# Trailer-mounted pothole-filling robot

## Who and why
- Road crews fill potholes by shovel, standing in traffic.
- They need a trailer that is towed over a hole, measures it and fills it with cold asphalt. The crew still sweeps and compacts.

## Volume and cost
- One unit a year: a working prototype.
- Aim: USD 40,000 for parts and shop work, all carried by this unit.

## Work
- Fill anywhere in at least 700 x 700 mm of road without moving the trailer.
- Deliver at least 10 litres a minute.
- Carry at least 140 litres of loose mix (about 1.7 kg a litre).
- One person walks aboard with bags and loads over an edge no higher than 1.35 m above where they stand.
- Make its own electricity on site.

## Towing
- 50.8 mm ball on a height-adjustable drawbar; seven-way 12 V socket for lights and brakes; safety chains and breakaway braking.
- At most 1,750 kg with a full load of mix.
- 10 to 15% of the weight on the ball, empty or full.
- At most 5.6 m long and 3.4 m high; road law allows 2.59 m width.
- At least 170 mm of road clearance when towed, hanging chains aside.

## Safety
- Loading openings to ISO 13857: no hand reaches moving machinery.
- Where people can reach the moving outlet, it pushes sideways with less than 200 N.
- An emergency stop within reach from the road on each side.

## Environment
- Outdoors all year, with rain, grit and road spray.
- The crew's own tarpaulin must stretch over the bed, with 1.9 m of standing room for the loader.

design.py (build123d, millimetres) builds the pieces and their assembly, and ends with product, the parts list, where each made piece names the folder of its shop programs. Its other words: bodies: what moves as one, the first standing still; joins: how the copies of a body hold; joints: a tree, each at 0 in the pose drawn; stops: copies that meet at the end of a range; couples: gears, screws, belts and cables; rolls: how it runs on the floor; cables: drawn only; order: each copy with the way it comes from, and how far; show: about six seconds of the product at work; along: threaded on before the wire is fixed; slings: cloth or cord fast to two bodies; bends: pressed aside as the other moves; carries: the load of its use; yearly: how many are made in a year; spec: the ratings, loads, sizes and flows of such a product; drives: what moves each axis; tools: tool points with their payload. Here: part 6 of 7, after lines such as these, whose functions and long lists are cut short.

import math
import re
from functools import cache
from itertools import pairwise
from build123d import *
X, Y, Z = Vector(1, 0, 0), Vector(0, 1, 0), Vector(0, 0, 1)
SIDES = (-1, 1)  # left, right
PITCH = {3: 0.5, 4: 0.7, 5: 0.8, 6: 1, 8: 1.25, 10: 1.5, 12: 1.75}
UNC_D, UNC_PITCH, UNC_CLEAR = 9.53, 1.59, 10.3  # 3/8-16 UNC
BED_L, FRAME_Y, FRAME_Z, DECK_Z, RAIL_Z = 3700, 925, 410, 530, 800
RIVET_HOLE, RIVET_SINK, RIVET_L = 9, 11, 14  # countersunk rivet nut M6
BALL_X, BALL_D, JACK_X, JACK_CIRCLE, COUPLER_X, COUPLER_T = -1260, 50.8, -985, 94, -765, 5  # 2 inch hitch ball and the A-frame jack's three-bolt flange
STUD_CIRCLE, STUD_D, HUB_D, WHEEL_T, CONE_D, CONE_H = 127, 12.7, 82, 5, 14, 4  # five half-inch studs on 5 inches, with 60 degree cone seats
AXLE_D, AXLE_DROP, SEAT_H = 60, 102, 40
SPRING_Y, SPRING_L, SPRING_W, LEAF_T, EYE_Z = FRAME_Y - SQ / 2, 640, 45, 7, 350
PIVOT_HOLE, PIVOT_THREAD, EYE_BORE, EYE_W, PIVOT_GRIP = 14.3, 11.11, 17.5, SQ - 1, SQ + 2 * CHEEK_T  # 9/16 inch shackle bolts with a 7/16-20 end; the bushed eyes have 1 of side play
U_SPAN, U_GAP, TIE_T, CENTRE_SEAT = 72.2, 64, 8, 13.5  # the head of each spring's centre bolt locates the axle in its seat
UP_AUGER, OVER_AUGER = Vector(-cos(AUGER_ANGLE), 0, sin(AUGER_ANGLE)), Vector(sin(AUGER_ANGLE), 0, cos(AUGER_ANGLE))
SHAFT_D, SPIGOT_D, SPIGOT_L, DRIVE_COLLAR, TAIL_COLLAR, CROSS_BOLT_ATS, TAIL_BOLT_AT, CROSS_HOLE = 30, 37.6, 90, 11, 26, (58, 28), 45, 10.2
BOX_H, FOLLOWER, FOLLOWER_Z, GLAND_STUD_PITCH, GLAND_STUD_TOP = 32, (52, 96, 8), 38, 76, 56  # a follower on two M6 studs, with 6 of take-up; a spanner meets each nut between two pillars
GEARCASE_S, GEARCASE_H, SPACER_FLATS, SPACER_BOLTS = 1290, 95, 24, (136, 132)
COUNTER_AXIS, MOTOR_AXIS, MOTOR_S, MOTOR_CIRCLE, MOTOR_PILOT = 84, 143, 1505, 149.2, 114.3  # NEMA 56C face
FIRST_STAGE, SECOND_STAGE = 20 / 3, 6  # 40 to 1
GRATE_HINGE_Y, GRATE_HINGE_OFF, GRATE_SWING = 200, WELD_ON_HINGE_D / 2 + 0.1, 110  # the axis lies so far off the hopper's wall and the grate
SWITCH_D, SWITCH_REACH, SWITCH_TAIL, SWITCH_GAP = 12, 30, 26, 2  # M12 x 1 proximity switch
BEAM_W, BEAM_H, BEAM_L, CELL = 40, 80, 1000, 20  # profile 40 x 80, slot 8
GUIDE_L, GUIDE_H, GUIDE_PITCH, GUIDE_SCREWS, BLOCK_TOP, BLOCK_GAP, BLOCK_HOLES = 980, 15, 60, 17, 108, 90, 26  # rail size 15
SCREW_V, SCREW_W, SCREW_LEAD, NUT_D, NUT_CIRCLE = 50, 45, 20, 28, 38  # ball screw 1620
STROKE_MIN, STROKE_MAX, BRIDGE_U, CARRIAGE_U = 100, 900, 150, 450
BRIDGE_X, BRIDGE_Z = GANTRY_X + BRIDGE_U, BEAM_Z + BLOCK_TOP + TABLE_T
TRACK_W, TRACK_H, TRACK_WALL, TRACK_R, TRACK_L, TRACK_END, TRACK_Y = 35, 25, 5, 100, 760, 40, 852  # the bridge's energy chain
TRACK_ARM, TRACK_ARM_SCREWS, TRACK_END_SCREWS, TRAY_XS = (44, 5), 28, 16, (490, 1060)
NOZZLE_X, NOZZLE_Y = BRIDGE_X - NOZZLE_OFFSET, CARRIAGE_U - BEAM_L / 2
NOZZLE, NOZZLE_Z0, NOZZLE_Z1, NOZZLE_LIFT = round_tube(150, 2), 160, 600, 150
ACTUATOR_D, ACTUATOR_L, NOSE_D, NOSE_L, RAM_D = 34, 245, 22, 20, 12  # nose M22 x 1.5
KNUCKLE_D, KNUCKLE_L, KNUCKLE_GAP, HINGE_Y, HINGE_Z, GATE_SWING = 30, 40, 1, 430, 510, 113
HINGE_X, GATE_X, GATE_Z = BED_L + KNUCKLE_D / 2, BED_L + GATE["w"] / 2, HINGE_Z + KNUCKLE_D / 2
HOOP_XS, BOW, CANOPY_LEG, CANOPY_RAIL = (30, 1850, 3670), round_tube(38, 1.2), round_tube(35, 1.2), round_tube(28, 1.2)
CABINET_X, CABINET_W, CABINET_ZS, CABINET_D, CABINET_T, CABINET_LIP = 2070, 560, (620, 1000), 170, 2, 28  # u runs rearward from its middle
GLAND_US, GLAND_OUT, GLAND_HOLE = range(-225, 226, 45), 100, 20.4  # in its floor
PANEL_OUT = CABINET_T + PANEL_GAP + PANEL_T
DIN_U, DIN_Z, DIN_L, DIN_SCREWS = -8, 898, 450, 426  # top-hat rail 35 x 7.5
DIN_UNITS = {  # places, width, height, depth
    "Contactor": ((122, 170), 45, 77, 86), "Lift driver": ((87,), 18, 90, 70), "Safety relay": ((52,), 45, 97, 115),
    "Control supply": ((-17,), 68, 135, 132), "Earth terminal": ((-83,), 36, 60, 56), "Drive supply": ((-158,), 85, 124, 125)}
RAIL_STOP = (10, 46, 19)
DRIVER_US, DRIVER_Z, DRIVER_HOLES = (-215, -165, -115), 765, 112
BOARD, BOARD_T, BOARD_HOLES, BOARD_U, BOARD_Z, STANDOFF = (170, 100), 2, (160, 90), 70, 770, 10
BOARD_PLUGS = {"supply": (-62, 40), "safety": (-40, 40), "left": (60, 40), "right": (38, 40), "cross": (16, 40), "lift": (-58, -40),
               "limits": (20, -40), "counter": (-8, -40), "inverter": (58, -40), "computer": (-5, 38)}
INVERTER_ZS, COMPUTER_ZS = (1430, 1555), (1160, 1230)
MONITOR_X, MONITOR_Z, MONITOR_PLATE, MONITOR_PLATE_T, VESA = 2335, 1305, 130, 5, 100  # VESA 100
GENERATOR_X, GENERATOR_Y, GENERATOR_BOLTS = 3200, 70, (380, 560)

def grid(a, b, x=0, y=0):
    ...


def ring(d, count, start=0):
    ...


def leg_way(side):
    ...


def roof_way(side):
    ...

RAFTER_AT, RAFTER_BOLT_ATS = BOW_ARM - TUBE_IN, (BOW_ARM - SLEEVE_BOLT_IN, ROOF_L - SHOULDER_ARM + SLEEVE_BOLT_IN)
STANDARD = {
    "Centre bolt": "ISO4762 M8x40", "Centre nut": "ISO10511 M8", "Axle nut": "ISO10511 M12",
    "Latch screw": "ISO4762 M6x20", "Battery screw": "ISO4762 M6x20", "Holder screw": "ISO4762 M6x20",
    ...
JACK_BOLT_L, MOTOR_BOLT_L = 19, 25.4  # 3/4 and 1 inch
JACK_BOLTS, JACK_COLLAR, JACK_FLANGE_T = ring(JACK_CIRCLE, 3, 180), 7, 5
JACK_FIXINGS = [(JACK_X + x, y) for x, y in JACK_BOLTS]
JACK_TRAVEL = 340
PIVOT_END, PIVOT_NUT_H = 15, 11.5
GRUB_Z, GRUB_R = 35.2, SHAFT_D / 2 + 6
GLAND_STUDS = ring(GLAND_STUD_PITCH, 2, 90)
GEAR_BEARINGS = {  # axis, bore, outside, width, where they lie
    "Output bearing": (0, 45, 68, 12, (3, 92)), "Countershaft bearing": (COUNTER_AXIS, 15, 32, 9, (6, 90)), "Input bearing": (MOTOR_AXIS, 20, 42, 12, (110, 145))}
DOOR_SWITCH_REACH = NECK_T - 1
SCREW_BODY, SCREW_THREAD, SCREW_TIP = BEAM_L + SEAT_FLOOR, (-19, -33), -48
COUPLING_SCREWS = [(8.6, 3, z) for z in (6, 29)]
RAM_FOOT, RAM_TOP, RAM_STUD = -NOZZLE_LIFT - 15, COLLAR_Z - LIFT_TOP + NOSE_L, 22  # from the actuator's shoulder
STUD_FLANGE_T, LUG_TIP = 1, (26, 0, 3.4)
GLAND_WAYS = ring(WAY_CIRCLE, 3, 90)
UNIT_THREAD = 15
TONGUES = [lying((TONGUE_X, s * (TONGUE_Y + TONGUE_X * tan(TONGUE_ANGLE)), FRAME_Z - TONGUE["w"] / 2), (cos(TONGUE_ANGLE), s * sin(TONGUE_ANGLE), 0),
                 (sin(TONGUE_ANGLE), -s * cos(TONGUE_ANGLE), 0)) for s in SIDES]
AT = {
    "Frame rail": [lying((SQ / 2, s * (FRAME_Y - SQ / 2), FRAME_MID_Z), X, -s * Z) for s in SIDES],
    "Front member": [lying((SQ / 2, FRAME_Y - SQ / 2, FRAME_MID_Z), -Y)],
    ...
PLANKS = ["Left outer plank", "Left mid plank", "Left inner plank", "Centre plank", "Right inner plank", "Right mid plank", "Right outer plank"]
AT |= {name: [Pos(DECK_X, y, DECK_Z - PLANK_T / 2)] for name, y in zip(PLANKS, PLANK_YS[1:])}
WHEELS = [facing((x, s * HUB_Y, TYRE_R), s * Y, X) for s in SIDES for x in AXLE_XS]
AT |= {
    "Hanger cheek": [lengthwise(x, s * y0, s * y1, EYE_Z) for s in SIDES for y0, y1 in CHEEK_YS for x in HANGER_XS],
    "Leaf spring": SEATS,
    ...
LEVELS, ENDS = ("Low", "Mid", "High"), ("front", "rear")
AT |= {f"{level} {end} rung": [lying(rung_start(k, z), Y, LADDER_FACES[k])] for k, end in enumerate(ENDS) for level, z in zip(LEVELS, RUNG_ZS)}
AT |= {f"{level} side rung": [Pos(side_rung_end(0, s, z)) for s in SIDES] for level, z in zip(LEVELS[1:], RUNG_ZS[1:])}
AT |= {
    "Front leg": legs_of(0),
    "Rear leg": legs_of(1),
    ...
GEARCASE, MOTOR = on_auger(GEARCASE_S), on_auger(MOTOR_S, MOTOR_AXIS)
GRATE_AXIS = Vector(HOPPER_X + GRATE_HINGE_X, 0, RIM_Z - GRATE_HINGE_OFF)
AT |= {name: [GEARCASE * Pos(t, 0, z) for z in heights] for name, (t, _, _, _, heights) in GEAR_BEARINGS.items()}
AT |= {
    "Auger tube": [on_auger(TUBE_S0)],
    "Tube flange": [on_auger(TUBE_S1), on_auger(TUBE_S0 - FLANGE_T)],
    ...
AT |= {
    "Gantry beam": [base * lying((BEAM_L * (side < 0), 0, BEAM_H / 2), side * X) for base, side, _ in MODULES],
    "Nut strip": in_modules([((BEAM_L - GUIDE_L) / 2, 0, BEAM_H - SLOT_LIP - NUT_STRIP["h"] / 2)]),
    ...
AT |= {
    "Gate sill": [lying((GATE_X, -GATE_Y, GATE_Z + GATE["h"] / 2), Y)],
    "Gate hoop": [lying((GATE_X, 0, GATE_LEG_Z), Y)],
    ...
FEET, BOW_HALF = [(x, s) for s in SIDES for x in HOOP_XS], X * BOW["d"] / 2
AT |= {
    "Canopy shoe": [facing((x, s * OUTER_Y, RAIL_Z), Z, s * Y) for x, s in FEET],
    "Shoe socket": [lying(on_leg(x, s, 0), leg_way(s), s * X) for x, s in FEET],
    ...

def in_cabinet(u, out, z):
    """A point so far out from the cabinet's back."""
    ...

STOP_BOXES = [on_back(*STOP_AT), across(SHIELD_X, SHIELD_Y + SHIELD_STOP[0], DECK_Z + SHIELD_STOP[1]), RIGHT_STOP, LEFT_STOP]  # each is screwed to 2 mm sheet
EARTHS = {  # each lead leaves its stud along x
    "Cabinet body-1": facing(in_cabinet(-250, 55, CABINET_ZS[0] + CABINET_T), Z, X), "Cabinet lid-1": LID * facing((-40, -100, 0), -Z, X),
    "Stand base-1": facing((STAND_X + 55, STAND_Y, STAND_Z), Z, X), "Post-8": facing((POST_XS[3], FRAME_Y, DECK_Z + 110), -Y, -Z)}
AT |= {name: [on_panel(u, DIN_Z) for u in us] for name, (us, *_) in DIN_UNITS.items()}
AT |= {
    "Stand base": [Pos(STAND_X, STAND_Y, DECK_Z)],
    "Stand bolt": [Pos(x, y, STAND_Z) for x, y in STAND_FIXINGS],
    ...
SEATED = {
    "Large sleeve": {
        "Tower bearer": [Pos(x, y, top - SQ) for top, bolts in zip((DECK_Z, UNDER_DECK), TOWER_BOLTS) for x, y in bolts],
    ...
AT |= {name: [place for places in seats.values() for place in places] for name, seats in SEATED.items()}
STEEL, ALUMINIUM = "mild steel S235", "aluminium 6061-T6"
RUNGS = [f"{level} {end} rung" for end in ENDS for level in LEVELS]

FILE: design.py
MADE = [  # material, finish, pieces
    (STEEL, "black paint", [
        "Frame rail", "Front member", "Rear member", "Cross member", "Tower bearer", "Auger bearer", "Tongue", "Chain eye", "Middle tube", "Pipe mount", "Corner post", "Post", "Gate post",
        "Large sleeve", "Small sleeve", "Top rail", "Rail cap", "Stake pocket", "Front pocket", "Front stake", "Front rail", "Front sheet", "Left sheet", "Right sheet", "Fender back",
        "Left hand step", "Right hand step", "Ledge", "Chain tray", "Hanger cheek", "Shackle", "Tie plate", "Spare arm", "Spare plate",
        *RUNGS, "Mid side rung", "High side rung", "Front leg", "Rear leg", "Top bar", "Top link", "Tower foot", "Camera plate",
        "Auger tube", "Tube flange", "Cable arm", "Head base", "Head front", "Head rear", "Head side", "Head shoulder", "Auger foot", "Auger stand", "Neck side",
        "Neck back", "Cleanout door", "Door rib", "Neck flange", "Hopper flange", "Hopper side", "Vibrator pad", "Grate", "Grate bar", "Switch tab",
        "Gate sill", "Gate hoop", "Gate upright", "Gate handle", "Gate tab", "Knuckle",
        "Stand base", "Tall stand post", "Cabinet post", "Post cap", "Monitor arm", "Monitor plate", "Splash shield", "Can holder"]),
    (STEEL, "zinc steel", ["Head plate", "Tail plate", "Drive spacer", "Bearing pillar", "End washer", "Nozzle bracket", "Nozzle", "Nozzle collar", "Canopy shoe", "Shoe socket",
                           "Mounting panel", "Thrust sleeve", "Counter vane", "Deck sleeve", "Bridge strap", "Float sleeve"]),
    ("galvanised steel DX51D", "zinc steel", ["Canopy leg", "Leg splice", "Leg extension", "Shoulder bend", "Rafter", "Bow", "Canopy rail"]),
    (STEEL, "light grey paint", ["Cabinet body", "Cabinet end", "Cabinet jamb", "Cabinet lid"]),
    (STEEL, "bright steel", ["Screw pipe", "Nut strip", "Bearing spacer"]),
    ("structural steel S355", "bright steel", ["Flight"]),
    ("steel C45", "bright steel", ["Drive stub"]),
    ("stainless steel 304", "stainless steel", ["Tail stub", "Lift rod"]),
    ("aluminium 6063-T6", "aluminium", ["Gantry beam", "Gantry tie"]),
    (ALUMINIUM, "aluminium", ["Idler plate", "Right idler plate", "Motor plate", "Right motor plate", "Motor housing", "Nut block", "Bridge table", "Beam shim", "Chain arm",
                              "Lift block", "Spacer bush"]),
    ("aluminium 5052-H32", "aluminium", ["Axis cover", "Lift guard"]),
    ("pine", "#7d5f55 paint", ["Edge plank", *PLANKS]),
    ("PA12", "grey plastic", ["Funnel"]),
    ("PA12", "black plastic", ["Tail guard", "Left tail guard"]),
    ("FR4", "green plastic", ["Motion board"]),
]


def thread(male, d, z0, z1, points=((0, 0),), pitch=None):
    return [{"male": male, "d": d, "pitch": pitch or PITCH[d], "from": [x, y, z0], "to": [x, y, z1]} for x, y in points]


def bought(name, material, finish, grams, threads=(), **more):
    return {"bought": name, "material": material, "finish": finish, "grams": grams} | ({"threads": list(threads)} if threads else {}) | more


AXLE = "trailer drop axle 1590 kg with hub drums, five studs on 127, electric brakes 12 V 3 A"
UCF = "four-bolt flange ball bearing UCF206"
REDUCER = "parallel-shaft helical reducer 40:1, 500 N m, hollow shaft 30, NEMA 56C input"
AC_MOTOR = "induction motor 1.1 kW, four-pole, 230 V three-phase 4.4 A, fan-cooled, NEMA 56C"
GUIDE = "profile rail and carriage 15, standard, 980 long, 11.4 kN"
BALL_SCREW = "ball screw and nut 16 x 20 with wipers, thread 1000 long, 7.4 kN"
STEPPER = "NEMA stepper motor 23, 56 x 51, D shaft 8, 0.9 N m, 2.8 A, IP65, with 1000-line encoder and a 24 V power-off brake of 1 N m"
THRUST_BEARING = "sealed angular contact ball bearing 7001 2RS, 12 x 28 x 8, one of a matched pair"
ACTUATOR = "in-line electric linear actuator 24 V 1.5 A, 200 N, 15 mm/s, stroke 150, self-locking, with end switches and their signal, IP66"
ENERGY_CHAIN = f"energy chain 15 x 25, bend radius R{TRACK_R}, {TRACK_L} long, with two end brackets"
STUFFING_BOX = "flanged packing gland for a 30 mm shaft, with a follower on two M6 studs and four rings of packing"
WELD_HINGE = "weld-on bullet hinge 16 x 80, 70 kg a pair"
BRUSH = "strip brush 50 high, cut to length"
FUEL_CAN = "petrol can with spout, 10 litres"
JACK = "A-frame top-wind screw jack for trailers, 900 kg"
RESET = "boxed reset push button, one make contact, 24 V 3 A, IP66"
HOSE = "coated fabric duct hose, bore 150, with a yellow wear spiral and an end cuff"
GENERATOR = "portable petrol generator 240 V 4.5 kW with tank"
STOP = "boxed mushroom stop button, two break contacts, 24 V 3 A"
GLAND = "nylon gland M20 with lock nut, IP68"
PROXIMITY = {
    "Turn counter": "4 mm, PNP", "Grate switch": "4 mm, fail-safe with two outputs", "Door switch": "4 mm, fail-safe with two outputs",
    "Limit switch": "10 mm on any metal, PNP, normally closed"}
SLOT_NUT = bought("sliding block M8 for slot 8", "steel", "zinc steel", 9, thread(False, 8, 1.2, -6.4))
BOUGHT = {
    "Coupler": bought("50 degree A-frame coupler for a 50.8 mm ball, 3175 kg, weld-on", "steel", "black paint", 6200, thread(False, UNC_D, COUPLER_T, -JACK_COLLAR, JACK_FIXINGS, UNC_PITCH)),
    "Safety chain": bought("trailer safety chain 8 mm, grade 30, with a latched hook, breaks at 3400 kg", "steel", "zinc steel", 850),
    "Jack bolt": bought("hexagon bolt 3/8-16 UNC x 3/4, grade 5", "steel", "zinc steel", 19, thread(True, UNC_D, -JACK_BOLT_L, 0, pitch=UNC_PITCH)),
    "Jack": bought(JACK, "steel", "black paint", 2600),
    "Jack leg": bought(JACK, "steel", "zinc steel", 1500),
    "Rivet nut": bought("countersunk rivet nut M6, grip 1.5 to 4.5", "steel", "zinc steel", 4, thread(False, 6, 6.5 - RIVET_L, -RIVET_L)),
    "Foot washer": bought("hardened clamping washer DIN 6340, 10.5 x 28 x 4", "hardened steel", "zinc steel", 16),
    "Cap nut": bought("projection weld nut M8", "steel", "steel", 6, thread(False, 8, 0, 6.5)),
    "Trailer plug": bought("seven-way trailer plug, 12 V, moulded onto its lead of 2 m", "PVC", "black plastic", 150),
    "Tongue latch": bought("lever latch for a tow bar, bolt-on", "steel", "zinc steel", 900),
    "Breakaway battery": bought("breakaway kit battery 12 V 5 Ah with charger and fuse, in its box", "ABS", "black plastic", 2100),
    "Breakaway switch": bought("breakaway switch 12 V 15 A with pull pin", "PA6", "black plastic", 140),
    "Lock pin": bought("ring-pull lock pin 12 x 100 with a sprung ball", "stainless steel", "stainless steel", 110),
    "Gate pin": bought("ring-pull gate pin 12 x 80 with a sprung ball", "stainless steel", "stainless steel", 90),
    "Fender": bought("tandem trailer fender 240 x 1780, steel tread plate", "steel", "black paint", 10500),
    "Marker lamp": bought("amber LED side marker lamp 12 V 1 W, stud mount", "PC", "#e8801a plastic", 60, thread(True, 6, -16, 0)),
    "Tail lamp": bought("red LED stop, tail and turn lamp 12 V 4 W, stud mount", "PC", "red plastic", 110, thread(True, 6, -16, 0)),
    "Rear lamp": bought("red LED clearance lamp with reflector, 12 V 1 W, stud mount", "PC", "red plastic", 45, thread(True, 6, -16, 0)),
    "Plate holder": bought("number plate holder with white LED lamp 12 V 1 W", "PP", "black plastic", 290),
    "Leaf spring": bought("double-eye trailer spring, four leaves, 640 long, 800 kg", "spring steel", "black paint", 5200),
    "Equaliser": bought("tandem equaliser, three eyes of 11/16 inch", "cast steel", "black paint", 1700),
    "Eye bush": bought("bronze spring-eye bush 9/16 x 11/16 inch", "bronze", "bronze", 33),
    "Spring bolt": bought("greasable shouldered shackle bolt 9/16 x 3 inch, knurled under the head, end 7/16-20", "steel", "zinc steel", 115,
                          thread(True, PIVOT_THREAD, -PIVOT_GRIP - PIVOT_END, -PIVOT_GRIP, pitch=1.27)),
    "Spring nut": bought("all-metal lock nut 7/16-20", "steel", "zinc steel", 14, thread(False, PIVOT_THREAD, 0, PIVOT_NUT_H, pitch=1.27)),
    "U bolt": bought("U-bolt M12 for a 60 mm axle", "steel", "zinc steel", 260, thread(True, 12, SEAT_H + 4 * LEAF_T, SEAT_H + 4 * LEAF_T + TIE_T + 19, [(s * U_SPAN / 2, 0) for s in SIDES])),
    "Axle": bought(AXLE, "steel", "black paint", 31000),
    "Hub": bought(AXLE, "cast iron", "steel", 10500, thread(True, STUD_D, 0, 26, ring(STUD_CIRCLE, 5), 1.27)),
    "Rim": bought("steel trailer wheel 15 x 5, five cone seats on 127", "steel", "black paint", 8200),
    "Tyre": bought("pneumatic tyre ST205/75 R15, 825 kg", "rubber", "black rubber", 9800),
    "Wheel nut": bought("wheel nut 1/2-20 with a 60 degree cone, closed", "steel", "zinc steel", 45, thread(False, STUD_D, -CONE_H, 23, pitch=1.27)),
    "Spare bolt": bought("wheel bolt M12 x 1.5 with a 60 degree cone, 16 long", "steel", "zinc steel", 55, thread(True, 12, -20, -CONE_H, pitch=1.5)),
    "Gate mesh": bought("flattened expanded steel mesh 58 x 26 x 3, cut to size", "steel", "black paint", 14000),
    "Bearing housing": bought(UCF, "cast iron", "grey paint", 790),
    "Bearing outer ring": bought(UCF, "bearing steel 100Cr6 with rubber seals", "bright steel", 170),
    "Bearing inner ring": bought(UCF, "bearing steel 100Cr6", "bright steel", 140, [
        {"male": False, "d": 6, "pitch": 1, "from": list(way * SHAFT_D / 2 + Z * GRUB_Z), "to": list(way * 19.85 + Z * GRUB_Z)} for way in (Y, -X)]),
    "Shaft seal": bought("V-ring 30 S", "rubber NBR", "black rubber", 4),
    "Packing gland": bought(STUFFING_BOX, "bronze", "brass", 900, thread(True, 6, BOX_H, GLAND_STUD_TOP, GLAND_STUDS)),
    "Gland follower": bought(STUFFING_BOX, "bronze", "brass", 300),
    "Packing": bought(STUFFING_BOX, "silicone rubber core in PTFE braid", "dark grey plastic", 25),
    "Torque bush": bought("polyurethane bush 16 x 28 x 12, 95 Shore A", "polyurethane rubber", "black rubber", 6),
    "Hinge pin": bought(WELD_HINGE, STEEL, "black paint", 74.1),
    "Hinge ring": bought(WELD_HINGE, "brass", "brass", 1.75),
    "Hinge socket": bought(WELD_HINGE, STEEL, "black paint", 45.3),
    "Vibrator": bought("bin vibrator 230 V three-phase 40 W, 0.3 kN, with thermal cut-out, IP66", "aluminium", "black paint", 2200),
    "Motor bolt": bought("socket cap screw 3/8-16 UNC x 1", "steel", "zinc steel", 24, thread(True, UNC_D, -MOTOR_BOLT_L, 0, pitch=UNC_PITCH)),
    "Shaft key": bought("parallel key DIN6885 A 8 x 7 x 50, steel C45", "steel C45", "bright steel", 21),
    "Gearcase": bought(REDUCER, "aluminium", "#8f949b paint", 7700, thread(False, 10, 0, 20, grid(*SPACER_BOLTS))),
    "Motor adapter": bought(REDUCER, "aluminium", "#4a4e53 paint", 1800),
    "Output gear": bought(REDUCER, "case-hardened steel", "bright steel", 4300),
    "Countershaft": bought(REDUCER, "case-hardened steel", "bright steel", 1700),
    "Input pinion": bought(REDUCER, "case-hardened steel", "bright steel", 520),
    "Output bearing": bought(REDUCER, "bearing steel", "bright steel", 130),
    "Countershaft bearing": bought(REDUCER, "bearing steel", "bright steel", 30),
    "Input bearing": bought(REDUCER, "bearing steel", "bright steel", 70),
    "Shaft cap": bought("protective cap for a hollow shaft, 54 mm", "PP", "grey plastic", 15),
    "Motor frame": bought(AC_MOTOR, "aluminium", "#55595e paint", 3900, thread(False, UNC_D, 0, 18, ring(MOTOR_CIRCLE, 4, 45), UNC_PITCH)),
    "Motor cowl": bought(AC_MOTOR, "steel", "#8c9096 paint", 550),
    "Motor stator": bought(AC_MOTOR, "electrical steel and copper", "copper", 5900),
    "Motor rotor": bought(AC_MOTOR, "electrical steel and aluminium", "bright steel", 3200),
    **{name: bought(f"inductive proximity switch M12 x 1, 24 V, {kind}, IP67", "brass", "nickel", 35,
                    thread(True, 12, -(DOOR_SWITCH_REACH if name == "Door switch" else SWITCH_REACH), 0, pitch=1)) for name, kind in PROXIMITY.items()},
    "Hose": bought(HOSE, "rubber on fabric", "#b3a63a plastic", 2100),
    "Hose cuff": bought(HOSE, "rubber", "black rubber", 40),
    "Hose clamp": bought("worm-drive hose clamp 140 to 160", "stainless steel", "stainless steel", 55, flexible=True),
    "Skirt clamp": bought("worm-drive hose clamp 150 to 170", "stainless steel", "stainless steel", 58, flexible=True),
    "Nozzle skirt": bought("rubber sleeve, bore 150, 145 long", "rubber NBR", "black rubber", 420),
    "Guide rail": bought(GUIDE, "bearing steel", "bright steel", 1420),
    "Guide block": bought(GUIDE, "bearing steel", "bright steel", 180, thread(False, 4, BLOCK_TOP - BEAM_H, BLOCK_TOP - BEAM_H - 6, grid(BLOCK_HOLES, BLOCK_HOLES))),
    "Ball screw": bought(BALL_SCREW, "steel, induction-hardened", "bright steel", 1500, thread(True, 12, *SCREW_THREAD[::-1], pitch=1)),
    "Ball nut": bought(BALL_SCREW, "bearing steel", "bright steel", 230),
    "Lock nut": bought("square spindle nut M12 x 1 with a locking screw", "steel", "blackened steel", 15, thread(False, 12, 0, 8, pitch=1)),
    "Circlip": bought("retaining ring for a 10 mm shaft, groove 9.6 x 1.1", "spring steel", "blackened steel", 0.4, flexible=True),
    "Fixed inner ring": bought(THRUST_BEARING, "bearing steel 100Cr6", "bright steel", 7),
    "Fixed outer ring": bought(THRUST_BEARING, "bearing steel 100Cr6", "bright steel", 14),
    "Floating inner ring": {"bought": "BEARING 6000"}, "Floating outer ring": {"bought": "BEARING 6000"},
    "Stepper": bought(STEPPER, "electrical steel and aluminium", "black paint", 1100),
    "Stepper rotor": bought(STEPPER, "electrical steel", "bright steel", 200),
    "Coupling": bought("clamping disc coupling 25 x 35, bores 8 and 10, 6 N m", "aluminium", "aluminium", 35, [
        {"male": False, "d": 3, "pitch": 0.5, "from": [x, -0.5, z], "to": [x, -8, z]} for x, _, z in COUPLING_SCREWS]),
    "Buffer": bought("polyurethane buffer 20 x 20, 90 Shore A, with an M6 stud", "polyurethane rubber", "black rubber", 14, thread(True, 6, -12, 0)),
    "Ledge nut": SLOT_NUT, "Bridge nut": SLOT_NUT, "Tie nut": SLOT_NUT, "Junction nut": SLOT_NUT,
    "Plate pin": bought("roll pin 4 x 24", "stainless spring steel", "stainless steel", 1.5),
    "Window plug": bought("push-in plug for a 34 mm hole", "rubber EPDM", "black rubber", 6),
    "Side brush": bought(BRUSH, "nylon bristles in a rubber holder", "black rubber", 110),
    "Cross brush": bought(BRUSH, "nylon bristles in a rubber holder", "black rubber", 110),
    "Chain end": bought(ENERGY_CHAIN, "PA6", "black plastic", 155, thread(False, 5, 0, TRACK_WALL, ring(TRACK_END_SCREWS, 2))),  # each weighs with half of the links
    "Lift bush": bought("flanged composite bush 20 x 23 x 21.5, flange 30", "bronze and PTFE", "bronze", 19),
    "Lift actuator": bought(ACTUATOR, "stainless steel", "stainless steel", 800, thread(True, NOSE_D, 0, NOSE_L, pitch=1.5)),
    "Lift ram": bought(ACTUATOR, "stainless steel", "stainless steel", 150, thread(True, 8, RAM_TOP, RAM_TOP + RAM_STUD)),
    "Junction box": bought("junction box 160 x 74 with terminals and glands, IP66", "PC", "grey plastic", 420),
    "Tee clamp": bought("slip-on tube clamp, tee 35 x 28", "steel", "zinc steel", 290),
    "Cross clamp": bought("slip-on tube clamp, cross 35 x 28", "steel", "zinc steel", 390),
    "Rail insert": bought("threaded tube end M8 for 28 mm tube, with a cross hole", "aluminium", "aluminium", 45, thread(False, 8, 0, 22)),
    "Insert pin": bought("roll pin 5 x 28", "spring steel", "zinc steel", 3),
    "Eye bolt": bought("eye bolt M6 with a 48 mm shank, zinc-plated", "steel", "zinc steel", 35, thread(True, 6, -48, 0)),
    "DIN rail": bought("top-hat rail 35 x 7.5, 450 long", "steel", "zinc steel", 160),
    "Breaker": bought("two-pole breaker with ground-fault trip, 240 V 16 A 30 mA, in a box with glands and a lockable handle, IP65", "PC", "grey plastic", 620),
    "Lift driver": bought("reversing driver for a 24 V motor, 5 A, with current limit, for DIN rail", "PA6", "grey plastic", 90),
    "Contactor": bought("contactor 240 V 25 A, coil 24 V with suppressor, mirror contact, for DIN rail", "PA6", "dark grey plastic", 380),
    "Safety relay": bought("programmable safety relay 24 V, 20 safe inputs for contacts or semiconductor outputs, four safe outputs of 4 A, manual reset, for DIN rail", "PA6", "yellow plastic", 290),
    "Control supply": bought("power supply 240 V to 24 V 10 A, with four electronically fused outputs, for DIN rail", "aluminium", "aluminium", 1000),
    "Earth terminal": bought("eight-way earth terminal block, 6 mm2, bonding to its DIN rail", "PA6", "green plastic", 90),
    "Earth stud": bought("welded earthing stud M6 x 12, with a 13 mm flange", "steel", "copper", 3, thread(True, 6, STUD_FLANGE_T, 12)),
    "Earth lug": bought("earthing lug M6 for 4 to 6 mm2", "copper", "bright steel", 3),
    "Reset box": bought(RESET, "PC", "grey plastic", 160),
    "Reset button": bought(RESET, "PC", "blue plastic", 5),
    "Drive supply": bought("power supply 240 V to 48 V 10 A, for DIN rail", "aluminium", "aluminium", 1400),
    "Stepper driver": bought("closed-loop stepper driver 24 to 50 V, 4 A peak, with torque limit, brake and alarm outputs", "aluminium", "black paint", 290),
    "Standoff": bought("brass board pillar M3, 10 high", "brass", "brass", 2, thread(True, 3, -6, 0) + thread(False, 3, STANDOFF, STANDOFF - 6)),
    "Rail stop": bought("screw-on end bracket for DIN rail, 10 wide", "PA6", "grey plastic", 14, thread(False, 3, 7.5, RAIL_STOP[2])),
    "Lid nut": bought("closed weld nut M5", "steel", "light grey paint", 5, thread(False, 5, 0, 8)),
    "Lid gasket": bought("self-adhesive closed-cell EPDM foam strip 22 x 3, cut to a frame", "foam", "black rubber", 20),
    "Lid spacer": bought("distance ring 5.3 x 9 x 2", "stainless steel", "stainless steel", 0.7),
    "Gland": bought(GLAND, "PA6", "black plastic", 9, thread(True, 20, -9, 0, pitch=1.5)),
    "Triple gland": bought(GLAND + ", with a seal for three cables of 4 to 4.5", "PA6", "black plastic", 11, thread(True, 20, -9, 0, pitch=1.5)),
    "Gland nut": bought(GLAND, "PA6", "black plastic", 2, thread(False, 20, 0, 6, pitch=1.5)),
    "Stop box": bought(STOP, "PC", "yellow plastic", 170),
    "Stop button": bought(STOP, "PC", "red plastic", 20),
    "Inverter": bought("inverter 1.5 kW, 240 V single-phase to 230 V three-phase 7 A, IP66, with safe torque off", "PC", "white plastic", 2600, thread(False, 8, 0, UNIT_THREAD, [(0, z - INVERTER_ZS[0]) for z in INVERTER_ZS])),
    "Computer": bought("fanless industrial computer 24 V 40 W, IP65", "aluminium", "grey paint", 1300, thread(False, 8, 0, UNIT_THREAD, [(0, z - COMPUTER_ZS[0]) for z in COMPUTER_ZS])),
    "Monitor": bought("touch monitor 27 inch, 24 V 30 W, VESA 100", "ABS", "black plastic", 4300, thread(False, 4, 0, 10, grid(VESA, VESA))),
    "Depth camera": bought("time-of-flight depth camera, field 90 x 72 degrees, USB 5 V 1 A", "aluminium", "black paint", 260),
    "Generator": bought(GENERATOR, "steel", "black paint", 52000, thread(False, 10, 0, 24, grid(*GENERATOR_BOLTS))),
    "Generator tank": bought(GENERATOR, "steel", "#1c4fb0 paint", 4500),
    "Fuel can": bought(FUEL_CAN, "HDPE", "red plastic", 860),
    "Can spout": bought(FUEL_CAN, "HDPE", "black plastic", 40),
    "Can strap": bought("lashing strap 25 mm with a cam buckle, 250 kg", "webbing", "black rubber", 90, flexible=True),
}
PIECES = {name: {"folder": name.lower().replace(" ", "_"), "material": material, "finish": finish} for material, finish, names in MADE for name in names}

PIECES |= BOUGHT | {name: {"bought": norm} for name, norm in STANDARD.items()}


# ---------------------------------------------------------------- bodies and joins

def copies(what, *picks):
    """The copies of a piece, or those of them at picks; a list of copies passes through."""
    if not isinstance(what, str):
        return list(what)
    return [f"{what}-{k + 1}" for k in picks or range(len(AT[what]))]


def every(*names):
    return [copy for name in names for copy in copies(name)]


def share(k, count, *names):
    """The k-th of count equal shares of each piece's copies."""
    return [copy for name in names for copy in copies(name)[k * len(AT[name]) // count:(k + 1) * len(AT[name]) // count]]


def seated(name, *owners):
    """The copies of a sleeve, bush or rivet nut that sit in these pieces."""
    takers = [owner for owner, places in SEATED[name].items() for _ in places]
    return [copy for copy, owner in zip(copies(name), takers) if owner in owners]


def joined(kind, first, *others):
    """Pairs the copies of first with those of each other piece, share by share."""
    joins, a = [], copies(first)
    for b in map(copies, others):
        count = max(len(a), len(b))
        joins += [[a[k * len(a) // count], b[k * len(b) // count], kind] for k in range(count)]
    return joins


def crossed(kind, first, *others):
    """Joins every copy of first to every copy of the others."""
    return [[a, b, kind] for other in others for a in copies(first) for b in copies(other)]


SPINDLE = ("Ball screw", "Floating inner ring", "Fixed inner ring", "Circlip", "Bearing spacer", "Lock nut", "Coupling", "Coupling screw", "Stepper rotor")
SLIDER = ("Guide block", "Ball nut", "Nut block", "Nut screw", "Block screw")
TRACK = ("Gantry beam", "Nut strip", "Guide rail", "Rail screw", "Plate pin", "Beam screw", "Buffer", "Limit switch", "Floating outer ring",
         "Fixed outer ring", "Motor housing", "Housing screw", "Window plug", "Stepper", "Stepper screw", "Axis cover", "Cover screw")
IDLER_PLATES, MOTOR_PLATES = [[f"{name}-1", f"Right {name.lower()}-1", f"{name}-2"] for name in ("Idler plate", "Motor plate")]
BRUSH_COPIES = every("Side brush", "Cross brush")
MODULE_NAMES, WHEEL_NAMES = ("left", "right", "cross"), [f"{side} {end} wheel" for side in ("left", "right") for end in ENDS]
FRAME_KNUCKLES, GATE_KNUCKLES = copies("Knuckle", 0, 1, 2, 3), copies("Knuckle", 4, 5)
BODIES = {
    "frame": every("Frame rail"),
    "jack leg": every("Jack leg"),
    "screw": every("Screw pipe", "Flight", "Drive stub", "Tail stub", "Cross bolt", "Cross nut", "Shaft key", "Shaft seal", "Bearing inner ring", "Grub screw",
                   "Thrust sleeve", "Output gear", "End washer", "End screw", "Counter vane", "Vane screw"),
    "countershaft": every("Countershaft"),
    "rotor": every("Input pinion", "Motor rotor"),
    "grate": every("Grate", "Grate bar", "Hinge socket"),
    "bridge": [*share(0, 3, *SLIDER), *share(1, 3, *SLIDER), *share(2, 3, *TRACK), IDLER_PLATES[2], MOTOR_PLATES[2], *share(1, 2, "Chain end", "Chain screw"),
               *every("Cross brush", "Bridge table", "Table screw", "Bridge nut", "Float sleeve", "Bridge strap", "Bridge screw", "Chain arm", "Arm screw")],
    "carriage": share(2, 3, *SLIDER) + every("Nozzle bracket", "Bracket screw", "Lift block", "Lift screw", "Lift bush", "Lift actuator"),
    "nozzle": every("Nozzle", "Nozzle collar", "Lift guard", "Lift guard screw", "Lift rod", "Rod screw", "Lift ram", "Ram nut", "Nozzle skirt", "Skirt clamp", "Hose cuff") + copies("Hose clamp", 0),
    "gate": every("Gate sill", "Gate hoop", "Gate upright", "Gate mesh", "Gate handle", "Gate tab") + GATE_KNUCKLES,
    "left pin": copies("Gate pin", 0),
    "right pin": copies("Gate pin", 1),
}
BODIES |= {f"{name} spindle": share(k, 3, *SPINDLE) for k, name in enumerate(MODULE_NAMES)}
BODIES |= {name: share(k, 4, "Hub", "Wheel nut") + copies("Rim", k) + copies("Tyre", k) for k, name in enumerate(WHEEL_NAMES)}

JOINS = [  # screws in tapped holes are also set with threadlocker, which is not listed
    *[join for name, kind in (("Large sleeve", "weld"), ("Small sleeve", "weld"), ("Rivet nut", "crimp")) for owner in SEATED[name] for join in joined(kind, owner, seated(name, owner))],
    *joined("weld", list(EARTHS), "Earth stud"),
    # chassis
    *crossed("weld", "Frame rail", "Front member", "Rear member", "Cross member", "Tower bearer", "Auger bearer"),
    *joined("weld", "Frame rail", "Tongue", "Corner post", "Post", "Gate post", "Stake pocket", "Hanger cheek"),
    *joined("weld", copies("Frame rail", 1), "Chain tray", "Cabinet post"),
    *joined("weld", copies("Top rail", 1), "Cabinet post"),
    *joined("weld", "Chain eye", "Tongue"),
    *joined("linked", "Safety chain", "Chain eye", "Coupler"),
    *joined("press", "Spring bolt", [copy for k in (0, 1) for copy in share(k, 2, "Hanger cheek")[:3] + copies("Shackle", *[4 * k + n for n in (0, 0, 1, 1)])]),
    *joined("press", "Leaf spring", copies("Eye bush")[:8]),
    *joined("press", "Equaliser", copies("Eye bush")[8:]),
    *crossed("weld", "Front member", "Tongue", "Middle tube", "Front pocket"),
    *crossed("weld", "Coupler", "Tongue", "Middle tube"),
    *joined("weld", "Middle tube", "Pipe mount"),
    *joined("weld", "Top rail", "Corner post", "Post", "Gate post", "Rail cap"),
    *joined("weld", "Rail cap", "Cap nut"),
    *joined("weld", "Ledge", "Tongue", copies("Cross member", 0)),
    *joined("weld", "Fender", "Left hand step", "Right hand step", "Fender back", "Top rail"),
    *joined("weld", "Fender back", copies("Post", 2, 3, 7, 8)),
    *joined("weld", "Spare arm", copies("Post", 5), "Spare plate"),
    *joined("weld", "Front stake", "Front rail", "Front sheet"),
    *joined("weld", "Front rail", "Front sheet"),
    *joined("weld", "Rear member", FRAME_KNUCKLES),
    *joined("snap", "Lock pin", "Stake pocket"),
    *joined("press", "Tyre", "Rim"),  # its air seats it
    *joined("rests", "Trailer plug", copies("Tongue", 0)),
    *joined("rests", "Fuel can", "Right outer plank", copies("Edge plank", 1)),
    *joined("tie", "Can strap", "Fuel can"),
    # tower
    *crossed("weld", "Front leg", copies("Top bar", 0), *RUNGS[:3]),
    *crossed("weld", "Rear leg", copies("Top bar", 1), *RUNGS[3:]),
    *joined("weld", "Tower foot", every("Front leg", "Rear leg")),
    *joined("weld", "Mid side rung", "Front leg", "Rear leg"),
    *joined("weld", "High side rung", "Front leg", "Rear leg"),
    *crossed("weld", "Top link", "Top bar"),
    *joined("weld", "Camera plate", copies("Mid side rung", 1)),
    # auger
    *joined("weld", "Auger tube", "Tube flange", "Head front", "Head rear", "Head shoulder", "Auger stand", "Neck side", "Neck back"),
    *joined("weld", "Cable arm", copies("Tube flange", 0)),
    *joined("weld", "Head base", "Head front", "Head rear", "Head side"),
    *joined("weld", "Head side", "Head front", "Head rear", "Head shoulder"),
    *joined("weld", "Neck side", "Auger foot", "Auger stand", "Neck back", "Neck flange"),
    *joined("weld", "Auger stand", "Auger foot", "Neck flange"),
    *joined("weld", "Neck back", "Neck flange"),
    *joined("weld", "Hopper side", "Hopper flange", copies("Hopper side", 1, 2, 3, 0)),
    *joined("weld", copies("Hopper side", 1), "Switch tab", "Vibrator pad"),
    *joined("weld", copies("Hopper side", 0), "Hinge pin"),
    *joined("weld", "Grate", "Grate bar", "Hinge socket"),
    *joined("weld", "Cleanout door", "Door rib"),
    *joined("weld", "Screw pipe", "Flight"),
    *joined("weld", copies("Flight")[1:], copies("Flight")[:-1]),
    *joined("press", "Shaft seal", "Drive stub"),
    *joined("press", "Torque bush", "Head plate", "Drive spacer"),
    *joined("snap", "Shaft cap", "Gearcase"),
    *joined("clamp", every("Hose cuff", "Hose"), "Hose clamp"),
    *joined("press", every("Hose cuff", "Hose"), every("Nozzle", "Funnel")),  # pushed on; the clamps make the grip
    # gantry
    *joined("press", "Floating inner ring", "Ball screw"),
    *joined("press", "Plate pin", "Gantry beam", [plate for pair in zip(IDLER_PLATES, MOTOR_PLATES) for plate in pair]),
    *joined("press", "Window plug", "Motor housing"),
    *joined("glue", BRUSH_COPIES, "Axis cover"),
    *joined("press", "Lift bush", "Lift block"),
    *joined("snap", "Circlip", "Ball screw"),
    *joined("clamp", "Coupling", "Ball screw", "Stepper rotor"),
    *joined("weld", "Nozzle", "Nozzle collar"),
    *joined("press", "Nozzle skirt", "Nozzle"),  # pushed on; its clamp makes the grip
    *joined("clamp", "Skirt clamp", "Nozzle skirt"),
    # gate, canopy, controls
    *joined("weld", "Gate sill", "Gate hoop", "Gate upright", "Gate mesh", GATE_KNUCKLES),
    *joined("weld", "Gate hoop", "Gate upright", "Gate mesh", "Gate handle", "Gate tab"),
    *joined("weld", "Shoe socket", "Canopy shoe"),
    *joined("press", "Insert pin", "Rail insert", copies("Canopy rail", *range(6))),
    *joined("clamp", "Tee clamp", copies("Canopy leg", 0, 2, 3, 5), copies("Canopy rail", 6, 7, 8, 9)),
    *joined("clamp", "Cross clamp", copies("Canopy leg", 1, 4), copies("Canopy rail", 6, 7, 8, 9)),
    *joined("weld", "Tall stand post", "Stand base", "Monitor arm"),
    *joined("weld", "Monitor arm", "Monitor plate"),
    *joined("weld", "Post cap", every("Tall stand post", "Cabinet post")),
    *joined("weld", "Cabinet body", "Cabinet end", "Cabinet jamb", copies("Lid nut")[:-2]),
    *joined("weld", "Cabinet jamb", "Cabinet end", copies("Lid nut")[-2:]),
    *joined("glue", "Cabinet body", "Lid gasket"),
    *joined("snap", "DIN rail", every(*DIN_UNITS), "Rail stop"),
]


# ---------------------------------------------------------------- joints

def hinge(name, on, moves, at, axis, **more):
    return {"name": name, "type": "hinge", "on": on, "moves": moves, "at": list(at), "axis": list(axis)} | more


def slide(name, on, moves, at, axis, travel, **more):
    return {"name": name, "type": "slide", "on": on, "moves": moves, "at": list(at), "axis": list(axis), "range": list(travel)} | more


BRIDGE_RANGE, CARRIAGE_RANGE = [(STROKE_MIN - u, STROKE_MAX - u) for u in (BRIDGE_U, CARRIAGE_U)]
JOINTS = [
    hinge("auger", "frame", "screw", GEARCASE.position, -UP_AUGER),
    hinge("countershaft", "frame", "countershaft", AT["Countershaft"][0].position, -UP_AUGER),
    hinge("auger motor", "frame", "rotor", MOTOR.position, -UP_AUGER),
    hinge("grate", "frame", "grate", GRATE_AXIS, Y, range=[0, GRATE_SWING], holds_by="hand"),
    slide("bridge", "frame", "bridge", (BRIDGE_X, 0, BRIDGE_Z), X, BRIDGE_RANGE),
    slide("carriage", "bridge", "carriage", (BRIDGE_X, NOZZLE_Y, BRIDGE_Z + BLOCK_TOP), Y, CARRIAGE_RANGE),
    slide("nozzle height", "carriage", "nozzle", AT["Lift ram"][0].position, Z, (0, NOZZLE_LIFT)),
    slide("jack", "frame", "jack leg", AT["Jack"][0].position, -Z, (0, JACK_TRAVEL), holds_by=["Jack-1", "Jack leg-1"]),
    *[hinge(f"{name} screw", on, f"{name} spindle", place.position, axis)
      for name, on, place, axis in zip(MODULE_NAMES, ("frame", "frame", "bridge"), AT["Ball screw"], (X, X, Y))],
    *[hinge(name, "frame", name, place.position, Y) for name, place in zip(WHEEL_NAMES, WHEELS)],
    *[slide(f"{side} pin", "frame", f"{side} pin", place.position, s * Y, (0, 100), loose=True) for side, s, place in zip(MODULE_NAMES, SIDES, AT["Gate pin"])],
    hinge("gate", "frame", "gate", (HINGE_X, 0, HINGE_Z), Y, range=[0, GATE_SWING], holds_by="hand"),  # shut, its two pins hold it; open, it lies on the road
]
STOPS = [
    *[{"joint": "bridge", "at": at, "between": ["Bridge table-1", buffer]} for at, buffer in zip(BRIDGE_RANGE, copies("Buffer", 0, 1))],
    *[{"joint": "carriage", "at": at, "between": ["Nozzle bracket-1", buffer]} for at, buffer in zip(CARRIAGE_RANGE, copies("Buffer", 4, 5))],
    *[{"joint": "nozzle height", "at": at, "between": ["Lift actuator-1", "Lift ram-1"]} for at in (0, NOZZLE_LIFT)],
    *[{"joint": "grate", "at": at, "between": ["Grate-1", side]} for at, side in zip((0, GRATE_SWING), copies("Hopper side", 2, 0))],
    *[{"joint": "jack", "at": at, "between": ["Jack-1", "Jack leg-1"]} for at in (0, JACK_TRAVEL)],
]
COUPLES = [
    {"follows": "countershaft", "drive": "auger", "ratio": -SECOND_STAGE, "between": ["Countershaft-1", "Output gear-1"], "unit": True},
    {"follows": "auger motor", "drive": "countershaft", "ratio": -FIRST_STAGE, "between": ["Input pinion-1", "Countershaft-1"], "unit": True},
    *[{"follows": f"{name} screw", "drive": drive, "ratio": -360 / SCREW_LEAD, "between": share(k, 3, "Ball screw", "Ball nut"), "unit": True}
      for k, (name, drive) in enumerate(zip(MODULE_NAMES, ("bridge", "bridge", "carriage")))],
]


# ---------------------------------------------------------------- order of assembly

def put(what, way, travel=200):
    return [{"put": copies(what), "from": [round(c, 6) for c in way], "travel": travel}]


def one_by_one(what, way, travel=200):
    return [step for copy in copies(what) for step in put([copy], way, travel)]


def by_side(name, way=Y, travel=200):
    """The left copies come from -way, the right ones from way."""
    return put(share(0, 2, name), -way, travel) + put(share(1, 2, name), way, travel)


def fit(*pieces, travel=150, sense=1):
    """Each copy comes in along its own z, as a screw or a nut does."""
    steps = []
    for what in pieces:
        ways = {}
        for copy in copies(what):
            name, number = copy.rsplit("-", 1)
            ways.setdefault(tuple(round(sense * c, 6) + 0 for c in AT[name][int(number) - 1].z_axis.direction), []).append(copy)
        steps += [step for way, batch in ways.items() for step in put(batch, way, travel)]
    return steps


def first(what):
    return [{"put": copies(what)}]


def group(name, steps, way, travel=400):
    return [{"group": name, "steps": steps}, *put([f"@{name}"], way, travel)]


def in_place(what, how):
    return [{"put": copies(what), "in_place": how}]


def roundabout(what, *moves):
    return [{"put": copies(what), "path": [[round(c, 6) for c in move] for move in moves]}]


def axle_steps(k):
    def own(name):
        return share(k, 4, name) + share(k + 2, 4, name)

    springs = [step for n in (k, k + 2) for step in group(f"spring {n + 1}", first(copies("Leaf spring", n)) + fit(
        copies("Centre bolt", n), copies("Centre nut", n), copies("Eye bush", 2 * n, 2 * n + 1)), Z)]
    return group(f"{ENDS[k]} axle", [*first(copies("Axle", k) + own("Hub")), *springs, *put(own("Tie plate"), Z), *put(own("U bolt"), -Z), *fit(own("Axle nut"))], -Z)


def earthing(k):
    return fit(*[copies(name, k) for name in ("Earth stud", "Earth lug", "Earth nut")])


CHASSIS_STEPS = [
    *first("Frame rail"), *put("Front member", -X), *put("Rear member", X), *put("Cross member", Z), *put("Tongue", -Z),
    *put("Middle tube", -Z), *put("Pipe mount", -Y, 40), *put("Coupler", Z), *put("Chain eye", -Z), *put(every("Ledge", "Chain tray"), Z),
    *put(every("Tower bearer", "Auger bearer"), Z), *fit("Large sleeve"), *by_side("Corner post"), *by_side("Post"), *by_side("Gate post"), *by_side("Stake pocket"),
    *put("Hanger cheek", -Z), *put("Top rail", Z), *fit(seated("Small sleeve", "Top rail")), *put("Cabinet post", -Y), *put(copies("Post cap", 1, 2), Z),
    *[step for k in (0, 1) for step in group(f"{MODULE_NAMES[k]} rail cap", first(copies("Rail cap", k)) + fit(copies("Cap nut", k)), -X)],
    *put("Front pocket", -X), *put(FRAME_KNUCKLES, X), *put("Spare arm", Y), *put("Spare plate", Y),
    *by_side("Fender back"), *by_side("Fender", travel=300), *by_side("Left hand step", travel=300), *by_side("Right hand step", travel=300),
    *fit("Rivet nut"), *earthing(3),
    *axle_steps(0), *axle_steps(1), *[step for k in (0, 1) for step in group(f"{MODULE_NAMES[k]} equaliser", first(copies("Equaliser", k)) + fit(copies("Eye bush")[8 + 3 * k:11 + 3 * k]), -Z)],
    *put("Shackle", -Z), *fit("Spring bolt", "Spring nut"),
    *[step for k, name in enumerate(WHEEL_NAMES + ["spare wheel"]) for step in group(name, first(copies("Rim", k)) + in_place(copies("Tyre", k), "opened"), -Y if k < 2 else Y)],
    *fit("Wheel nut", "Spare bolt"), *put(every("Jack", "Jack leg"), Z, 300), *fit("Jack bolt"), *in_place("Safety chain", "threaded"), *put("Tongue latch", Z), *fit("Latch screw", travel=30),
    *fit("Lock pin", travel=120), *fit("Breakaway battery", "Battery screw", "Breakaway switch", "Breakaway screw", "Breakaway nut", "Marker lamp", "Tail lamp", travel=60),
    *fit("Rear lamp", "Plate holder", "Holder screw", travel=60),
]


def track_steps(k, slot_nuts):
    """Builds a gantry module from its beam to its motor."""
    along = X if k < 2 else Y

    def own(*names):
        return share(k, 3, *names)

    def bearings(kind, which):
        return [own(f"{kind} {ring} ring")[which] for ring in ("inner", "outer")]

    return [
        *first(own("Gantry beam")), *one_by_one(slot_nuts + own("Nut strip"), along, 1100), *put(own("Guide rail"), Z), *fit(own("Rail screw")), *one_by_one(own("Guide block"), along, 1100),
        *put(MOTOR_PLATES[k:k + 1], along), *fit(own("Plate pin")[2:], own("Beam screw")[2:]),
        *group(f"{MODULE_NAMES[k]} ball screw", first(own("Ball screw", "Ball nut")) + put(own("Nut block"), -along, 1000) + fit(own("Nut screw"), travel=40), -along, 120),
        *put(bearings("Fixed", 0), along), *put(bearings("Fixed", 1), along), *put(own("Bearing spacer"), along), *fit(own("Lock nut")),
        *put(bearings("Floating", 0), -along), *fit(own("Circlip")), *put(IDLER_PLATES[k:k + 1], -along), *fit(own("Plate pin")[:2], own("Beam screw")[:2]),
        *put(own("Motor housing"), along), *fit(own("Housing screw"), travel=60),
        *group(f"{MODULE_NAMES[k]} coupling", first(own("Coupling")) + fit(own("Coupling screw")), along),
        *put(own("Stepper", "Stepper rotor"), along), *fit(own("Stepper screw")), *fit(own("Window plug"), own("Buffer"), own("Limit switch"), travel=50),
    ]


def cover_steps(k):
    """The cover slides on from the screw's side, the brush from the other."""
    way = (-Y, Y, X)[k]
    return [*put(copies("Axis cover", k), way, 130), *fit(share(k, 3, "Cover screw"), travel=60), *put(BRUSH_COPIES[k:k + 1], -way, 160)]


def chain_end_steps(k):
    """A bracket of the energy chain, screwed from below; the links snap in once both brackets stand."""
    return [*put(copies("Chain end", k), Z, 400), *fit(share(k, 2, "Chain screw"), travel=40)]


GANTRY_STEPS = [
    *put("Beam shim", Z),
    *[step for k in (0, 1) for step in group(f"{MODULE_NAMES[k]} module", [
        *track_steps(k, share(k, 2, "Ledge nut")), *put(share(k, 2, "Bridge table"), Z), *fit(share(k, 2, "Table screw"), share(k, 3, "Block screw"))], Z)],
    *fit("Ledge washer", "Ledge screw"),
    *group("tie", [*first("Gantry tie"), *by_side("Tie nut", travel=60), *put(copies("Junction nut", 0), Y, 300), *put(copies("Junction nut", 1), Y, 300),
                   *put("Junction box", Z), *fit("Junction screw")], Z),
    *fit("Tie screw", travel=30), *cover_steps(0), *cover_steps(1),
    *group("cross module", [*track_steps(2, copies("Bridge nut", 0, 1, 3, 2)), *put("Nozzle bracket", Z, 250), *fit("Bracket screw", share(2, 3, "Block screw")),
                            *put(copies("Axis cover", 2), X), *fit(share(2, 3, "Cover screw")), *in_place("Cross brush", "threaded"), *put("Chain arm", Y), *fit("Arm screw"),
                            *chain_end_steps(1),
                            *group("lift", [*first("Lift block"), *fit("Lift bush"), *put(every("Lift actuator", "Lift ram"), -Z)], -X), *fit("Lift screw")], Z),
    *put("Float sleeve", -Z, 40), *put("Bridge strap", -Z, 40), *fit("Bridge screw", travel=40),
    *chain_end_steps(0),
    *group("nozzle", [*first("Nozzle"), *put("Nozzle collar", Z), *put("Lift rod", -Z), *fit("Rod screw"), *put("Lift guard", -Z, 350), *fit("Lift guard screw"),
                       *put("Nozzle skirt", -Z), *put("Skirt clamp", -Z)], Z, 650), *fit("Ram nut"),
]


def ladder_steps(k):
    legs = every(f"{ENDS[k].title()} leg")
    return [*first(legs[:1]), *put(every(*RUNGS[3 * k:3 * k + 3]), Y), *put(legs[1:], Y), *put(copies("Top bar", k), Z), *put(share(k, 2, "Tower foot"), -Z)]


def stop_station(k):
    behind = -STOP_BOXES[k].z_axis.direction
    return [*fit(share(k, 4, "Stop box", "Stop button"), share(k, 3, "Stop screw")), *roundabout(share(k, 4, "Stop nut"), behind * 60, Z * -60, behind * 200)]


TOWER_STEPS = [
    *put(every("Edge plank", *PLANKS), Z), *fit("Deck screw", "Deck sleeve"),
    {"group": "left sheet", "steps": first("Left sheet") + fit(share(3, 4, "Stop box", "Stop button"), sense=-1) + fit("Long stop screw", share(3, 4, "Stop nut"))},
    *roundabout(["@left sheet"], Y * 45, Z * 400), *roundabout("Right sheet", Y * -40, Z * 400), *stop_station(2), *fit("Sheet screw"),
    *group("tower", [*ladder_steps(0), *by_side("Top link"), *by_side("Mid side rung"), *by_side("High side rung"), *group("rear ladder", ladder_steps(1), X), *put("Camera plate", Z),
                     *fit(seated("Small sleeve", "Top bar"))], Z),
    *roundabout(copies("Foot washer")[:8], Z * 10, X * -400), *roundabout(copies("Foot washer")[8:16], Z * 10, X * 400),
    *fit("Sill bolt", travel=85), *[step for k, s in enumerate(SIDES) for step in roundabout(share(k, 2, "Sill nut"), Z * -25, Y * -s * 100, Z * -300)],
    *fit("Depth camera", "Camera screw"),
]
DRIVE_STEPS = [
    *first("Screw pipe"), *one_by_one(copies("Flight"), UP_AUGER, 2500), *put("Drive stub", UP_AUGER), *put("Tail stub", -UP_AUGER), *fit("Cross bolt", "Cross nut"),
    *put("Shaft seal", UP_AUGER, 250),
    *group("head plate", [*first("Head plate"), *fit("Torque bush"), *put(share(0, 2, "Bearing housing", "Bearing outer ring", "Bearing inner ring"), UP_AUGER), *fit("Bearing bolt")], UP_AUGER),
    *fit(share(0, 2, "Grub screw"), "Thrust sleeve", "Shaft key"),
    *group("reducer", [*first(every("Gearcase", "Motor adapter", "Output gear", "Countershaft", "Input pinion", *GEAR_BEARINGS)), *fit("Spacer screw"), *fit("Drive spacer", sense=-1)], UP_AUGER),
    *fit("End washer", "End screw", "Shaft cap"),
    *group("motor", first(every("Motor frame", "Motor cowl", "Motor stator", "Motor rotor")), UP_AUGER),
    *[step for k, (t, y) in enumerate(ring(400, 4, 45)) for step in roundabout(copies("Motor bolt", k), UP_AUGER * -28, OVER_AUGER * t + Y * y)],
]
AUGER_STEPS = [
    *group("auger", [
        *first("Auger tube"), *put("Auger stand", -UP_AUGER, 600), *by_side("Neck side"), *put("Neck back", OVER_AUGER), *put("Auger foot", -Z), *put("Neck flange", Z),
        *put(every("Head front", "Head rear"), -Z), *by_side("Head side"), *by_side("Head shoulder"), *put("Head base", -Z),
        *put(copies("Tube flange", 0), UP_AUGER), *put(copies("Tube flange", 1), -UP_AUGER), *put("Cable arm", -OVER_AUGER),
        *group("screw and drive", DRIVE_STEPS, UP_AUGER, 2600), *fit(share(0, 2, "Flange screw"), travel=30),
        *fit("Tail plate", share(1, 2, "Flange screw"), every("Packing gland", "Packing", "Gland follower"), "Follower nut", "Bearing pillar"),
        *fit(share(1, 2, "Bearing housing", "Bearing outer ring", "Bearing inner ring"), "Tail bolt"), *fit(share(1, 2, "Grub screw"), "Counter vane", "Vane screw", travel=60)], Z),
    *fit(copies("Foot washer")[-4:], travel=10), *fit("Bearer bolt", "Bearer nut", travel=125),
    {"group": "guard", "steps": first("Tail guard") + fit("Turn counter", "Switch nut")},  # each half is lifted over the flange's screws, and clears the deck
    *roundabout(["@guard"], UP_AUGER * -12, Y * 300), *roundabout("Left tail guard", UP_AUGER * -12, Y * -300),
    *[step for name in ("Guard washer", "Guard screw") for k, s in enumerate(SIDES) for step in roundabout(copies(name, k, k + 2), UP_AUGER * -25, Y * -s * 300)],
    {"group": "door", "steps": first("Cleanout door") + put("Door rib", -OVER_AUGER)}, *roundabout(["@door"], OVER_AUGER * -50, Z * -104, X * 95, Y * -400), *fit("Door screw", "Door switch", travel=60),
    *put("Funnel", -Z, 150), *roundabout(copies("Head bolt", 0, 1, 2), Z * 90, X * -600),
    *[step for k, s in enumerate(SIDES) for step in roundabout(copies("Head bolt", 3 + k), Z * 90, Y * s * 600)], *fit(seated("Spacer bush", "Funnel"), "Head washer", "Head nut", travel=30),
    *group("hopper", [*first("Hopper flange"), *one_by_one("Hopper side", Z), *put("Switch tab", Y), *fit("Vibrator pad", "Vibrator", "Vibrator screw")], Z),
    *by_side("Throat nut", X, 30), *fit("Throat screw", travel=35), *fit("Grate switch", travel=50), *put(every("Hinge pin", "Hinge ring", "Hinge socket"), X),
    *group("grate", [*first("Grate"), *put("Grate bar", -Z)], Z),  # it is welded to its hinges as it lies on the hopper
    *in_place(every("Hose", "Hose cuff"), "threaded"), *in_place("Hose clamp", "opened"),  # the hose is bent into place and pushed on
]
CONTROL_STEPS = [
    *group("cabinet", [*first("Cabinet body"), *put("Cabinet jamb", -Y), *fit("Lid nut", travel=60), *earthing(0), *by_side("Cabinet end", X), *fit("Lid gasket", "Lid spacer"),
                       *fit("Gland", "Triple gland", "Gland nut", travel=60), *stop_station(0), *fit(every("Reset box", "Reset button"), "Breaker", "Box screw", "Box nut")], Z, 600),
    {"group": "control stand", "steps": [
        *first("Stand base"), *fit("Stand bolt"), *put("Tall stand post", Z), *put(copies("Post cap", 0), Z), *put("Monitor arm", Y), *put("Monitor plate", Y),
        *fit(seated("Small sleeve", "Tall stand post")), *earthing(2), *put(every("Inverter", "Computer"), -Y), *fit("Unit washer", "Unit bolt", "Monitor", "Monitor screw")]},
    *roundabout(["@control stand"], Z * 70, Y * 25, Z * 1200),
    *fit(seated("Spacer bush", "Cabinet body"), travel=250),
    {"group": "panel", "steps": first("Mounting panel") + fit("DIN rail", "Stepper driver", "Device screw", "Standoff", "Motion board", "Board screw", every(*DIN_UNITS), "Rail stop", "Pinch screw")},
    *roundabout(["@panel"], Y * -CABINET_D, X * 400, Y * -130, Z * 900), *fit("Panel screw", travel=250),  # it comes and goes with the stand in place
    *group("shield", [*first("Splash shield"), *fit(copies("Deck bolt", 0, 1)), *stop_station(1)], Z), *put("Can holder", Z), *fit(copies("Deck bolt", 2, 3)),
    *group("generator", first(every("Generator", "Generator tank")), Z), *fit("Deck washer", "Deck nut", "Generator bolt", travel=190),
    *group("lid", first("Cabinet lid") + earthing(1), -Y, 200), *fit("Lid screw"),  # last, when all is wired
    *put(every("Fuel can", "Can spout"), Z), *in_place("Can strap", "tied"), *put("Trailer plug", TONGUES[0].z_axis.direction, 80),
]


def roof_rails(picks, way):
    return [step for k in picks for step in group(f"roof rail {k + 1}", first(copies("Canopy rail", k)) + fit(share(k, 6, "Rail insert"), sense=-1) + fit(share(k, 6, "Insert pin")), way)]


def arch_steps(n):
    """The top of one hoop, from its peak to both shoulders."""
    feet = n, n + len(HOOP_XS)
    bolts = [k * len(FEET) + foot for k in range(len(RAFTER_BOLT_ATS)) for foot in feet]
    tubes = [step for foot, s in zip(feet, SIDES) for name in ("Rafter", "Shoulder bend") for step in put(copies(name, foot), roof_way(s))]
    return [*first(copies("Bow", n)), *tubes, *fit(copies("Sleeve bolt", *bolts), copies("Canopy nut", *bolts))]


def canopy_side(k, s):
    rails, tees = copies("Canopy rail", 6 + 2 * k, 7 + 2 * k), share(k, 2, "Tee clamp")
    low_rail = [*first(share(k, 2, "Cross clamp")), *put(rails[:1], -X), *put(rails[1:], X), *put(tees[:1], -X), *put(tees[1:], X)]
    shoes = [step for n in range(3 * k, 3 * k + 3) for step in group(f"shoe {n + 1}", first(copies("Canopy shoe", n)) + put(copies("Shoe socket", n), Z), -leg_way(s))]
    legs = [step for name in ("Leg extension", "Leg splice", "Canopy leg") for step in put(share(k, 2, name), -leg_way(s))]
    return [*legs, *group(f"{MODULE_NAMES[k]} low rail", low_rail, -leg_way(s)), *shoes]


ARCH_BOLTS = len(RAFTER_BOLT_ATS) * len(FEET)
OUTFIT_STEPS = [
    *group("front wall", [*first("Front rail"), *fit(seated("Small sleeve", "Front rail")), *put("Front stake", -Z), *put("Front sheet", X)], Z), *fit("Wall washer", "Wall bolt"),
    *group("canopy", [*arch_steps(1), *fit("Roof stud"), *roof_rails(range(3), -X), *roof_rails(range(3, 6), X),
                      *group("front arch", arch_steps(0), -X), *group("rear arch", arch_steps(2), X), *fit("Roof bolt"), *canopy_side(0, -1), *canopy_side(1, 1),
                      *fit(copies("Sleeve bolt")[ARCH_BOLTS:], "Eye bolt", copies("Canopy nut")[ARCH_BOLTS:])], Z),
    *fit("Shoe bolt"), *roundabout(share(0, 2, "Shoe nut"), Y * 70, Z * 300), *roundabout(share(1, 2, "Shoe nut"), Y * -25, Z * 60, X * -150, Y * -100, Z * 300),
    *group("gate", [*first("Gate sill"), *put("Gate hoop", Z), *put("Gate upright", X), *put("Gate mesh", -X), *fit("Gate handle"), *by_side("Gate tab"), *put(GATE_KNUCKLES, -Z)], X),
    *fit("Hinge bolt", "Hinge nut", "Gate pin"),
]


# ---------------------------------------------------------------- cables

def laid(d, through, finish="black rubber", body="frame"):
    """A cable through points, each with its direction."""
    return {"d": d, "finish": finish, "through": [[body, [round(c, 1) for c in p], [round(c, 3) for c in way.normalized()]] for p, way in through]}


def cable(d, *points, finish="black rubber", body="frame"):
    """A cable along straight runs, with rounded corners."""
    points = [Vector(p) for p in points]
    runs = [b - a for a, b in pairwise(points)]
    through = [(points[0], runs[0])]
    for k, (corner, a, b) in enumerate(zip(points[1:], runs, runs[1:])):
        reach = min(4 * d, a.length * (0.48 if k else 0.9), b.length * (0.48 if k < len(runs) - 2 else 0.9))
        through += [(corner - a.normalized() * reach, a), (corner + b.normalized() * reach, b)]
    through.append((points[-1], runs[-1]))
    return laid(d, through, finish, body)


def spliced(*runs):
    """One cable out of runs that lie on different bodies."""
    return runs[0] | {"through": [point for run in runs for point in run["through"]]}


def terminal(name, end, du, out, k=0):
    """Two points of a lead that leaves a unit on the top-hat rail upward (end = 1) or downward."""
    us, _, high, _ = DIN_UNITS[name]
    return [in_cabinet(us[k] + du, out, DIN_Z + end * z) for z in (high / 2, 82)]


def board_plug(name, out):
    """Two points of a lead that stands out from a plug on the board."""
    u, v = BOARD_PLUGS[name]
    return [in_cabinet(BOARD_U + u, far, BOARD_Z + v) for far in (PANEL_OUT + STANDOFF + BOARD_T, out)]


def driver_plug(k, row, out):
    return [in_cabinet(DRIVER_US[k] + 5, far, DRIVER_Z + 32 * row) for far in (PANEL_OUT + 80, out)]


def via_gland(k, z, way=None):
    """Two points of a run down through a gland, or through one way of a triple gland, as far as z."""
    du, out = (0, 0) if way is None else GLAND_WAYS[way]
    return [in_cabinet(GLAND_US[k] + du, GLAND_OUT + out, height) for height in (CABINET_ZS[0] + 50, z)]


def up_back(place, x, y):
    """From under the cabinet up to a box on its back."""
    end = at(place, x, y, 20)
    return [Vector(end.X, end.Y, DECK_Z + 25), end]
